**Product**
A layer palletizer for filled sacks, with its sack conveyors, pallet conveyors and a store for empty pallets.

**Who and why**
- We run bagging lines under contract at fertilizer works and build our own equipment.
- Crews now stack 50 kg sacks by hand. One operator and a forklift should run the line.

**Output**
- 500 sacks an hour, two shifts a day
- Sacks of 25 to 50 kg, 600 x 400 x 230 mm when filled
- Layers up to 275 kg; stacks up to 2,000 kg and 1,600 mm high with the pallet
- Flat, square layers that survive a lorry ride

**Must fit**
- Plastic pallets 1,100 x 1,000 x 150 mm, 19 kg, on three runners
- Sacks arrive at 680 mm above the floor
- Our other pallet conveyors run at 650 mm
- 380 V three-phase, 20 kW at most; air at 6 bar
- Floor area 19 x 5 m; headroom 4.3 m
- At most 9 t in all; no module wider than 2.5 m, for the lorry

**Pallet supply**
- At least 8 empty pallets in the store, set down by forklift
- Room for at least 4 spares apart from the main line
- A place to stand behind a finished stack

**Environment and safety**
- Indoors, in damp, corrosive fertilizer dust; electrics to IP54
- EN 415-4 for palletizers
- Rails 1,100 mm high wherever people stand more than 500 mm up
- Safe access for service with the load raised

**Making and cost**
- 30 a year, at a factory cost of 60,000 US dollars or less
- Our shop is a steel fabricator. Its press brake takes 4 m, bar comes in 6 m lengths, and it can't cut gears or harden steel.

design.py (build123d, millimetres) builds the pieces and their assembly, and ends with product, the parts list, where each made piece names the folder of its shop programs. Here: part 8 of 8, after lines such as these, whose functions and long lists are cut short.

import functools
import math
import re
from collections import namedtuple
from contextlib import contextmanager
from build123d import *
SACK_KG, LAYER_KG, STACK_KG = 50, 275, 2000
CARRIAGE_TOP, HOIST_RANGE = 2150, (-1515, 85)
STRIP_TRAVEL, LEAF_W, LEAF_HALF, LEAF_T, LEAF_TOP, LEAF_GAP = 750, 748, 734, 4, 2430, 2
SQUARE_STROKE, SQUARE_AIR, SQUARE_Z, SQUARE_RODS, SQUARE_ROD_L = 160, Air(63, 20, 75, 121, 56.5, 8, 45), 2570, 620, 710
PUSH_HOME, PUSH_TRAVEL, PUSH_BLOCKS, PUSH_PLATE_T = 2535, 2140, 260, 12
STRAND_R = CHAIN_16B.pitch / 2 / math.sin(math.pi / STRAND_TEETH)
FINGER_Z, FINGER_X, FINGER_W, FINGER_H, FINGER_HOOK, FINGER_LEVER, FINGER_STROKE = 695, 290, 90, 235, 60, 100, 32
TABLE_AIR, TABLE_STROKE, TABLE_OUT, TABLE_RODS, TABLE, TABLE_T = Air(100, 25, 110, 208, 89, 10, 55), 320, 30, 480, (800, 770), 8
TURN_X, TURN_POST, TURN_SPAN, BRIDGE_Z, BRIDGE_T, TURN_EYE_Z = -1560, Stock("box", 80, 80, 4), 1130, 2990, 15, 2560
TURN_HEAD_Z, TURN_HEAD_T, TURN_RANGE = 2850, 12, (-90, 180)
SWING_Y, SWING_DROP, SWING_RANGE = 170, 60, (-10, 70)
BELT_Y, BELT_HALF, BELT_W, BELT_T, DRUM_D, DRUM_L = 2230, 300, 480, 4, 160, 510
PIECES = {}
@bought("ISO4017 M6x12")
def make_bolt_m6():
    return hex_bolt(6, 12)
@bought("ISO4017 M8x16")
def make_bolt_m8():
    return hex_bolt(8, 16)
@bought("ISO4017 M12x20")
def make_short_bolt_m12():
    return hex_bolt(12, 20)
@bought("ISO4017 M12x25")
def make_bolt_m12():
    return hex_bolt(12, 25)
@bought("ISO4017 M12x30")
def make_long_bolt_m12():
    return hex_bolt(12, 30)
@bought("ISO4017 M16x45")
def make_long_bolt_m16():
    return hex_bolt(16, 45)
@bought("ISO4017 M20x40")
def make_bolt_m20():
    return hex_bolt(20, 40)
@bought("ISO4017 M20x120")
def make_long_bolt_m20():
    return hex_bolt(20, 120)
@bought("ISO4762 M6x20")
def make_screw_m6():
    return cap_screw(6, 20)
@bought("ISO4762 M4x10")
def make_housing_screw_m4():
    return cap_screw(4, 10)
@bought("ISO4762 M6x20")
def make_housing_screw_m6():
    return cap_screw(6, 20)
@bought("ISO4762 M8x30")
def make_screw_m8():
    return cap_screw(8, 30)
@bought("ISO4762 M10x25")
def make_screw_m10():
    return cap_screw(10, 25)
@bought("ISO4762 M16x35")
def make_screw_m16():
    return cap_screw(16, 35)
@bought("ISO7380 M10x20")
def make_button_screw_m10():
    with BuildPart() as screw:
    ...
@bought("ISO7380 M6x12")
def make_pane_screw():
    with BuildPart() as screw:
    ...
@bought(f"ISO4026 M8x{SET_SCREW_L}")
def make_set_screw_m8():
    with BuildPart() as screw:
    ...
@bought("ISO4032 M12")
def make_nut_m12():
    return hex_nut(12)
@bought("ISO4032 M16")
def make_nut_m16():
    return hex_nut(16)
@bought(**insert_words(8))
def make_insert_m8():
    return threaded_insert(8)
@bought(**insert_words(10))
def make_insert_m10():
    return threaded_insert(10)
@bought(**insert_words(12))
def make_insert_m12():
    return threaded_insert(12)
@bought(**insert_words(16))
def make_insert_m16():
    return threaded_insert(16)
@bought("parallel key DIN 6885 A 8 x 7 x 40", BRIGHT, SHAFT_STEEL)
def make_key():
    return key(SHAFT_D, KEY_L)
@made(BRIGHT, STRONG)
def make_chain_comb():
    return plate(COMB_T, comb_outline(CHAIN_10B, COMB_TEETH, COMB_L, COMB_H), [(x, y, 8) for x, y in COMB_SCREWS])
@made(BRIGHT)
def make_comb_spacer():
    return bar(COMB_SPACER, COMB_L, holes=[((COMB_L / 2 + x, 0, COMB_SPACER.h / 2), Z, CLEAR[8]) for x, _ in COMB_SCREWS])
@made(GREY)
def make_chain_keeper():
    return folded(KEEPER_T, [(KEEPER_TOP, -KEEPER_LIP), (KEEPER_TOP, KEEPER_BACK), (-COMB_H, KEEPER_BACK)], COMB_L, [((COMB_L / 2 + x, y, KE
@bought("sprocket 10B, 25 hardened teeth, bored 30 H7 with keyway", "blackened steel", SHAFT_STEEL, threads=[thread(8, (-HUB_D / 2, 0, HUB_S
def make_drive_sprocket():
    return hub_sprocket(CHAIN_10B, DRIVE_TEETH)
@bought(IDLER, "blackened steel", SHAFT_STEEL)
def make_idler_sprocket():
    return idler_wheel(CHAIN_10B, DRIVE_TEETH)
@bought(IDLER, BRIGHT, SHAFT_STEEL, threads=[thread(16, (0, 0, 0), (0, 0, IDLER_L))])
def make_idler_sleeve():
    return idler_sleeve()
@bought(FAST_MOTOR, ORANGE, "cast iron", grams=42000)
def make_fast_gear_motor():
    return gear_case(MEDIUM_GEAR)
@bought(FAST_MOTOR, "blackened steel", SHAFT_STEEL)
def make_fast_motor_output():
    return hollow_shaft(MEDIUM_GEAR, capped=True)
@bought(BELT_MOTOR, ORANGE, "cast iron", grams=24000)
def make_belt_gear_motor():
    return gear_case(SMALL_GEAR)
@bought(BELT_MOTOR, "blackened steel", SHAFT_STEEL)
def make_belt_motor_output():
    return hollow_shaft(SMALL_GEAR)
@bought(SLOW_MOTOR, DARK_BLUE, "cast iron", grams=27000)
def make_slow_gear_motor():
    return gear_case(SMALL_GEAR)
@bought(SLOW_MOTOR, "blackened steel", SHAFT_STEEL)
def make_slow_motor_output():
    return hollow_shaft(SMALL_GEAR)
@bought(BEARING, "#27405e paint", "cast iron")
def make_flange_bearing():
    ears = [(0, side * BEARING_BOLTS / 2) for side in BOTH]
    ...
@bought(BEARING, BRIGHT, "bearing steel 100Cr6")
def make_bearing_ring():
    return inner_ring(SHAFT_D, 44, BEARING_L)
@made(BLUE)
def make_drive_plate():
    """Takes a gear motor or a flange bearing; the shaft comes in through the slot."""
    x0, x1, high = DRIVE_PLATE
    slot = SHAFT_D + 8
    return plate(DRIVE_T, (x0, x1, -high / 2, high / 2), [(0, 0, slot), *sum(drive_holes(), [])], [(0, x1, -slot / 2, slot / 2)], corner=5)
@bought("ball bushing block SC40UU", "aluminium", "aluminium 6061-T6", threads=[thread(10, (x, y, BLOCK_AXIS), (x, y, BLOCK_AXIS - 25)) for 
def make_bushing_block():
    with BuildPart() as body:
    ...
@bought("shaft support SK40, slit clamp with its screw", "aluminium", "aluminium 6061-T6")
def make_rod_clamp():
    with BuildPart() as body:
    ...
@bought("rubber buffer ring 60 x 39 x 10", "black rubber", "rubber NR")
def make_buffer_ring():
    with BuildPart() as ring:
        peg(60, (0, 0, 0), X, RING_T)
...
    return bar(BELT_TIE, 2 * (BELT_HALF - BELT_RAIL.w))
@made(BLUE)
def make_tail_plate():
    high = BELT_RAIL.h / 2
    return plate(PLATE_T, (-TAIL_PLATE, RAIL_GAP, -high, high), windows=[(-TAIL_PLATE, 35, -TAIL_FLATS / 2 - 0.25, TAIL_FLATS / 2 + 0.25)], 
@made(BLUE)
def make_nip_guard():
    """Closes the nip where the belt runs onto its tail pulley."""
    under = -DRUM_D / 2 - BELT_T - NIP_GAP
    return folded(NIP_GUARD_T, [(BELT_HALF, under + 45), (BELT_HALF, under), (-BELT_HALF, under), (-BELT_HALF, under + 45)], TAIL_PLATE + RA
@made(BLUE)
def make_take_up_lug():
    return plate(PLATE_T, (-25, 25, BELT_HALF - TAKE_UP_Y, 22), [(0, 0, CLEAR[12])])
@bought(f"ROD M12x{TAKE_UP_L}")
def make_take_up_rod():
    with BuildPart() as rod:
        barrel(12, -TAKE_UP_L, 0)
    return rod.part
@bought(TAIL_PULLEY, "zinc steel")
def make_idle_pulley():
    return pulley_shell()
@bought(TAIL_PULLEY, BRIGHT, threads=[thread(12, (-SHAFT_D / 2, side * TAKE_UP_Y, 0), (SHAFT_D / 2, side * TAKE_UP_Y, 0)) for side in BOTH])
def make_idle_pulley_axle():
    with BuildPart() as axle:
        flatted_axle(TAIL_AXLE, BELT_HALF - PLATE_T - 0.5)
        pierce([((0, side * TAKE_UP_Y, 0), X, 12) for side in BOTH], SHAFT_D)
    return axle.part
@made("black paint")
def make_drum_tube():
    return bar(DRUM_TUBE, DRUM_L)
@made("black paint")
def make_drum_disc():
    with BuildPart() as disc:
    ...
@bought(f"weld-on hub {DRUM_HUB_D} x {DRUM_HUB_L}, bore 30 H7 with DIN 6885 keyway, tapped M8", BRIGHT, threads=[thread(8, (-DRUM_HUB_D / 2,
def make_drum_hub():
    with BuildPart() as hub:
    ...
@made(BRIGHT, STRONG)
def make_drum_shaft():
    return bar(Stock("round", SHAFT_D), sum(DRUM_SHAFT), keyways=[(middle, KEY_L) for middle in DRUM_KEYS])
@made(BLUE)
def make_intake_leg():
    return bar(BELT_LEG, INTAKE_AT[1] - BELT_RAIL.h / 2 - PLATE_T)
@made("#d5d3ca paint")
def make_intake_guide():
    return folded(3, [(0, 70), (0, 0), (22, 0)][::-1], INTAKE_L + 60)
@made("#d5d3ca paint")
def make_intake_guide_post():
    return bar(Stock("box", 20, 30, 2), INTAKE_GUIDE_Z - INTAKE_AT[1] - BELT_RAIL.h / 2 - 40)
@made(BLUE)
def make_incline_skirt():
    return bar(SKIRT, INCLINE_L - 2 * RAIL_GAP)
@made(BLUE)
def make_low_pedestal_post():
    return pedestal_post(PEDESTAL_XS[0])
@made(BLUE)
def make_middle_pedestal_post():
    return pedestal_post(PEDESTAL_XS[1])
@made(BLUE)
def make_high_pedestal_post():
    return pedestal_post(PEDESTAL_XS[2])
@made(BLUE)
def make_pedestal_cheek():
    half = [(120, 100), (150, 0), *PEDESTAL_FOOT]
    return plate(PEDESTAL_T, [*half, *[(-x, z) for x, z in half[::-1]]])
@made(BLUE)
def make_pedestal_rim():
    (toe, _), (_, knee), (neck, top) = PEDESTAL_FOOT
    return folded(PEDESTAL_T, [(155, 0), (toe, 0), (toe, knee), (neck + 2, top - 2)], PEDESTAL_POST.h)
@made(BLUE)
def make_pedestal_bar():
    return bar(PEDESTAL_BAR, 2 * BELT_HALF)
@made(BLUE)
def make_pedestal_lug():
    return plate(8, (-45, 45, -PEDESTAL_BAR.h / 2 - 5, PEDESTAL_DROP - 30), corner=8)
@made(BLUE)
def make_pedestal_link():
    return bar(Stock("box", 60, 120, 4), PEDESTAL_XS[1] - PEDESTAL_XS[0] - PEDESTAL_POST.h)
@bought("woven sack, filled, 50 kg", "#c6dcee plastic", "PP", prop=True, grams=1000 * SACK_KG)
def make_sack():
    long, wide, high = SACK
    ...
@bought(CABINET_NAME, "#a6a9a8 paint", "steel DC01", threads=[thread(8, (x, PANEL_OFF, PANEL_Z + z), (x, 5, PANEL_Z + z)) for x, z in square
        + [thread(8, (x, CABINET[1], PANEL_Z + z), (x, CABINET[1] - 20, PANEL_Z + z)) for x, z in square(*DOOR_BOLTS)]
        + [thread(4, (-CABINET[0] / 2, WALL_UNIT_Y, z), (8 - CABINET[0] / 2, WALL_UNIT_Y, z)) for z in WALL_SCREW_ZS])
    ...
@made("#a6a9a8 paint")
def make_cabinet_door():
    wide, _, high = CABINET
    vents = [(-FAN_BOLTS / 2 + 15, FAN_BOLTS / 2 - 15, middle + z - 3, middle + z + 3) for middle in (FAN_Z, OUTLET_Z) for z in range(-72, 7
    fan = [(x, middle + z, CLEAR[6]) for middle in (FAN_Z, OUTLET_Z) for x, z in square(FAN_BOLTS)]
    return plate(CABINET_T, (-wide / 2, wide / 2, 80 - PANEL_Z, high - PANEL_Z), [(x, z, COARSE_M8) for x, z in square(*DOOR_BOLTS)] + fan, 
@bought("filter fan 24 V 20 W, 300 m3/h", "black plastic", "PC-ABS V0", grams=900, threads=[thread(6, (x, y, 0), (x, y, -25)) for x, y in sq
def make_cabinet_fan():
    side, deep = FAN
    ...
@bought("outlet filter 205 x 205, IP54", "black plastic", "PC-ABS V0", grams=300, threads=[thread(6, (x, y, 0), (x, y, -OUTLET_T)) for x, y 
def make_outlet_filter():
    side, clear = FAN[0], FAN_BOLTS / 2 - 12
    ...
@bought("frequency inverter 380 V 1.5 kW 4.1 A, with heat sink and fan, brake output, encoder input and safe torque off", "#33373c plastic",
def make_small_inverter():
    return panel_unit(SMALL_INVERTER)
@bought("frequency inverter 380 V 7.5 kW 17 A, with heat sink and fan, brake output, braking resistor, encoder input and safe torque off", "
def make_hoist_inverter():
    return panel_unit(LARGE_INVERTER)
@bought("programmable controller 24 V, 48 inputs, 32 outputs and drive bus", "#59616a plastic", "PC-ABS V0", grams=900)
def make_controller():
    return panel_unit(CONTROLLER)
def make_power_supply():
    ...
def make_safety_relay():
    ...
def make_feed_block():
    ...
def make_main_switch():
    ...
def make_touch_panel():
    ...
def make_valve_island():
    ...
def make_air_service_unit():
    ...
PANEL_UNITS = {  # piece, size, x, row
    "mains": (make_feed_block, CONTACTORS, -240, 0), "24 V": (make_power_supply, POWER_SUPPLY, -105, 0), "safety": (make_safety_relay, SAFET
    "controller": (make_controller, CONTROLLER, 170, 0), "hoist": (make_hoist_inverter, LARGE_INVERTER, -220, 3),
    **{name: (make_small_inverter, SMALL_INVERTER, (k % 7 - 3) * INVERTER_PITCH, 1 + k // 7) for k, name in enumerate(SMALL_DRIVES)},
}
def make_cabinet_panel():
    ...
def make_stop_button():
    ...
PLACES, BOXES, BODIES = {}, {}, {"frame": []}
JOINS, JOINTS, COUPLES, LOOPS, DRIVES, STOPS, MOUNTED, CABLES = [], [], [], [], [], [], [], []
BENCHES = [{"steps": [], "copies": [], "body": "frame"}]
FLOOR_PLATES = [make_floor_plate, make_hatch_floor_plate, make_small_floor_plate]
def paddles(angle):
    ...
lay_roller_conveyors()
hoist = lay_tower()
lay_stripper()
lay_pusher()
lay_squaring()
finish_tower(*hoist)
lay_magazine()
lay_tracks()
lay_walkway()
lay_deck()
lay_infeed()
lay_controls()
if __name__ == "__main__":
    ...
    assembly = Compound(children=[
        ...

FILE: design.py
        *[place * make_power_supply() for place in PLACES["Power supply"]],  # Power supply
        *[place * make_safety_relay() for place in PLACES["Safety relay"]],  # Safety relay
        *[place * make_feed_block() for place in PLACES["Feed block"]],  # Feed block
        *[place * make_main_switch() for place in PLACES["Main switch"]],  # Main switch
        *[place * make_touch_panel() for place in PLACES["Touch panel"]],  # Touch panel
        *[place * make_valve_island() for place in PLACES["Valve island"]],  # Valve island
        *[place * make_air_service_unit() for place in PLACES["Air service unit"]],  # Air service unit
        *[place * make_cabinet_panel() for place in PLACES["Cabinet panel"]],  # Cabinet panel
        *[place * make_stop_button() for place in PLACES["Stop button"]],  # Stop button
    ])

    product = {
        "name": "High-level layer palletizer for sacks, with conveyors",
        "yearly": 30,

        "pieces": {name: words for name, words in PIECES.items() if name in PLACES},
        "bodies": BODIES,
        "joins": JOINS,
        "joints": JOINTS,
        "couples": COUPLES,
        "loops": LOOPS,
        "stops": STOPS,
        "drives": DRIVES,
        "tools": [{"on": "Lift bar-1", "at": [0, 0, CARRIAGE_TOP], "payload_kg": STACK_KG}, {"on": "Turner head-1", "at": [TURN_X, BELT_Y, TURN_HEAD_Z], "payload_kg": SACK_KG}],  # the turner twists its sack and the belt carries it
        "carries": [{"on": ["Lift bar-1", "Lift bar-2"], "newtons": STACK_KG * 9.81}, {"on": ["Stripper plate-1", "Stripper plate-2"], "newtons": LAYER_KG * 9.81}],
        "order": BENCHES[0]["steps"],
        "stands": False,
        "mounted": MOUNTED,
        # Rails, all from the cabinet:
        #   380 V three-phase and earth, 50 A, from the mains cable through the main switch, the feed block's fuses and two contactors, to the 15 inverters;
        #     earth leads to the cabinet, its door and the tower; each other frame is earthed through its motor
        #   24 V 10 A from the power supply, to the controller and its touch panel, the safety relay and its curtains, the valves, the cabinet's fan, the sensors and the lamp
        #   air at 6 bar from the works' line, by a hose of 16 through the service unit outside the cabinet to the valve island on the tower
        # Motors, each by one hybrid cable (three phases, earth, brake pair, encoder pairs) with a plug on the terminal box, and on an inverter of its own:
        #   hoist 5.5 kW, 11.5 A, 21 A peak, on the 17 A inverter (25 A for a minute), cable 14 across with 2.5 mm2 cores; brake and encoder at the inverter
        #   stripper, pusher, incline 1.5 kW, 3.5 A, 6 A peak, on 4.1 A inverters (6.1 A for a minute), cables 10 across with 1.5 mm2 cores; brakes and encoders at the inverters
        #   turner, pallet feed, hoist rollers, discharge 1 and 2, rear track, tray conveyor 0.75 kW, 2 A, with brake and encoder, likewise
        #   intake, metering belt, row table 0.75 kW, 2 A, likewise but without them
        #   the flattener's two drum motors, 0.25 kW, 0.8 A each, share an inverter that follows the metering belt's; their cables leave through their axles
        # Air drives (side plates, top press, both paddles, front and rear fingers, lift table): a 5/3 valve each, which vents both sides when its coils drop;
        # Sensors to the controller's inputs, by 5 mm cables with M12 plugs: hoist up and down, plates open and closed, stack top, pusher home, turner home, sack counter, sack at the turner,
        #   pallet fed, pallet's tail, pallet on the hoist, on discharge 1, at the end, on the tray and at each end of the rear track; the signal lamp hangs on its outputs, through the upper junction box
        # The controller lets the top press down only on a full layer and while the plates are open, and the pusher go only while the press is up and the plates are closed
        # To the safety relay, two channels each: six stop buttons (panel, intake, deck, magazine, tower, end of the line), the light beam across the stairs' head, and the curtains on the tower's entry,
        #   rear and exit (its sender through the lower junction box. It drops the contactors, the inverters' torque, the valves' coils
        #   and the dump valve, so that brakes and rod locks close and the cylinders vent, until it is reset at the panel
        "cables": CABLES,
        "spec": {"grams": 7000000, "volts": 380, "watts": 18000, "ip": 54},  # IP54 is the cabinet's, and the least of the electrics; the frames are open
        "show": [
            {"move": {"intake": 720, "incline": 1440, "sack": round(4 * math.pi * DRUM_D), "metering belt": 720, "flattener roll 1": 720, "flattener roll 2": 720, "flattener": 4, "lift table": TABLE_STROKE, **paddles(SWING_RANGE[1])}, "seconds": 1},
            {"move": {**paddles(-5), "flattener": 0, "front finger cylinder": FINGER_STROKE, "rear finger cylinder": FINGER_STROKE}, "seconds": 0.4},
            {"move": {"turner": 90, "lift table": 0, "rear track": -360, "black pallet": round(2 * math.pi * STRAND_R), "tray conveyor": 360}, "seconds": 0.7},
            {"move": {**paddles(SWING_RANGE[1]), "row table": 1440, "metering belt": 1440}, "seconds": 0.6},
            {"move": {"pusher": PUSH_TRAVEL, "turner": 0, "pallet feed": 720, "hoist": HOIST_RANGE[1] - 5}, "seconds": 1.2},
            {"move": {"left side plate": SQUARE_STROKE, "right side plate": SQUARE_STROKE}, "seconds": 0.4},
            {"move": {"stripper": STRIP_TRAVEL}, "seconds": 0.8},
            {"move": {"top press": 200}, "seconds": 0.4},
            {"move": {"hoist": HOIST_RANGE[0] + 5, "left side plate": 0, "right side plate": 0, "top press": 0, "pusher": 0}, "seconds": 1.6},
            {"move": {"stripper": 0, "hoist rollers": 350, "discharge 1": 350, "discharge 2": 350, "blue pallet": 232}, "seconds": 0.9},
        ],
    }
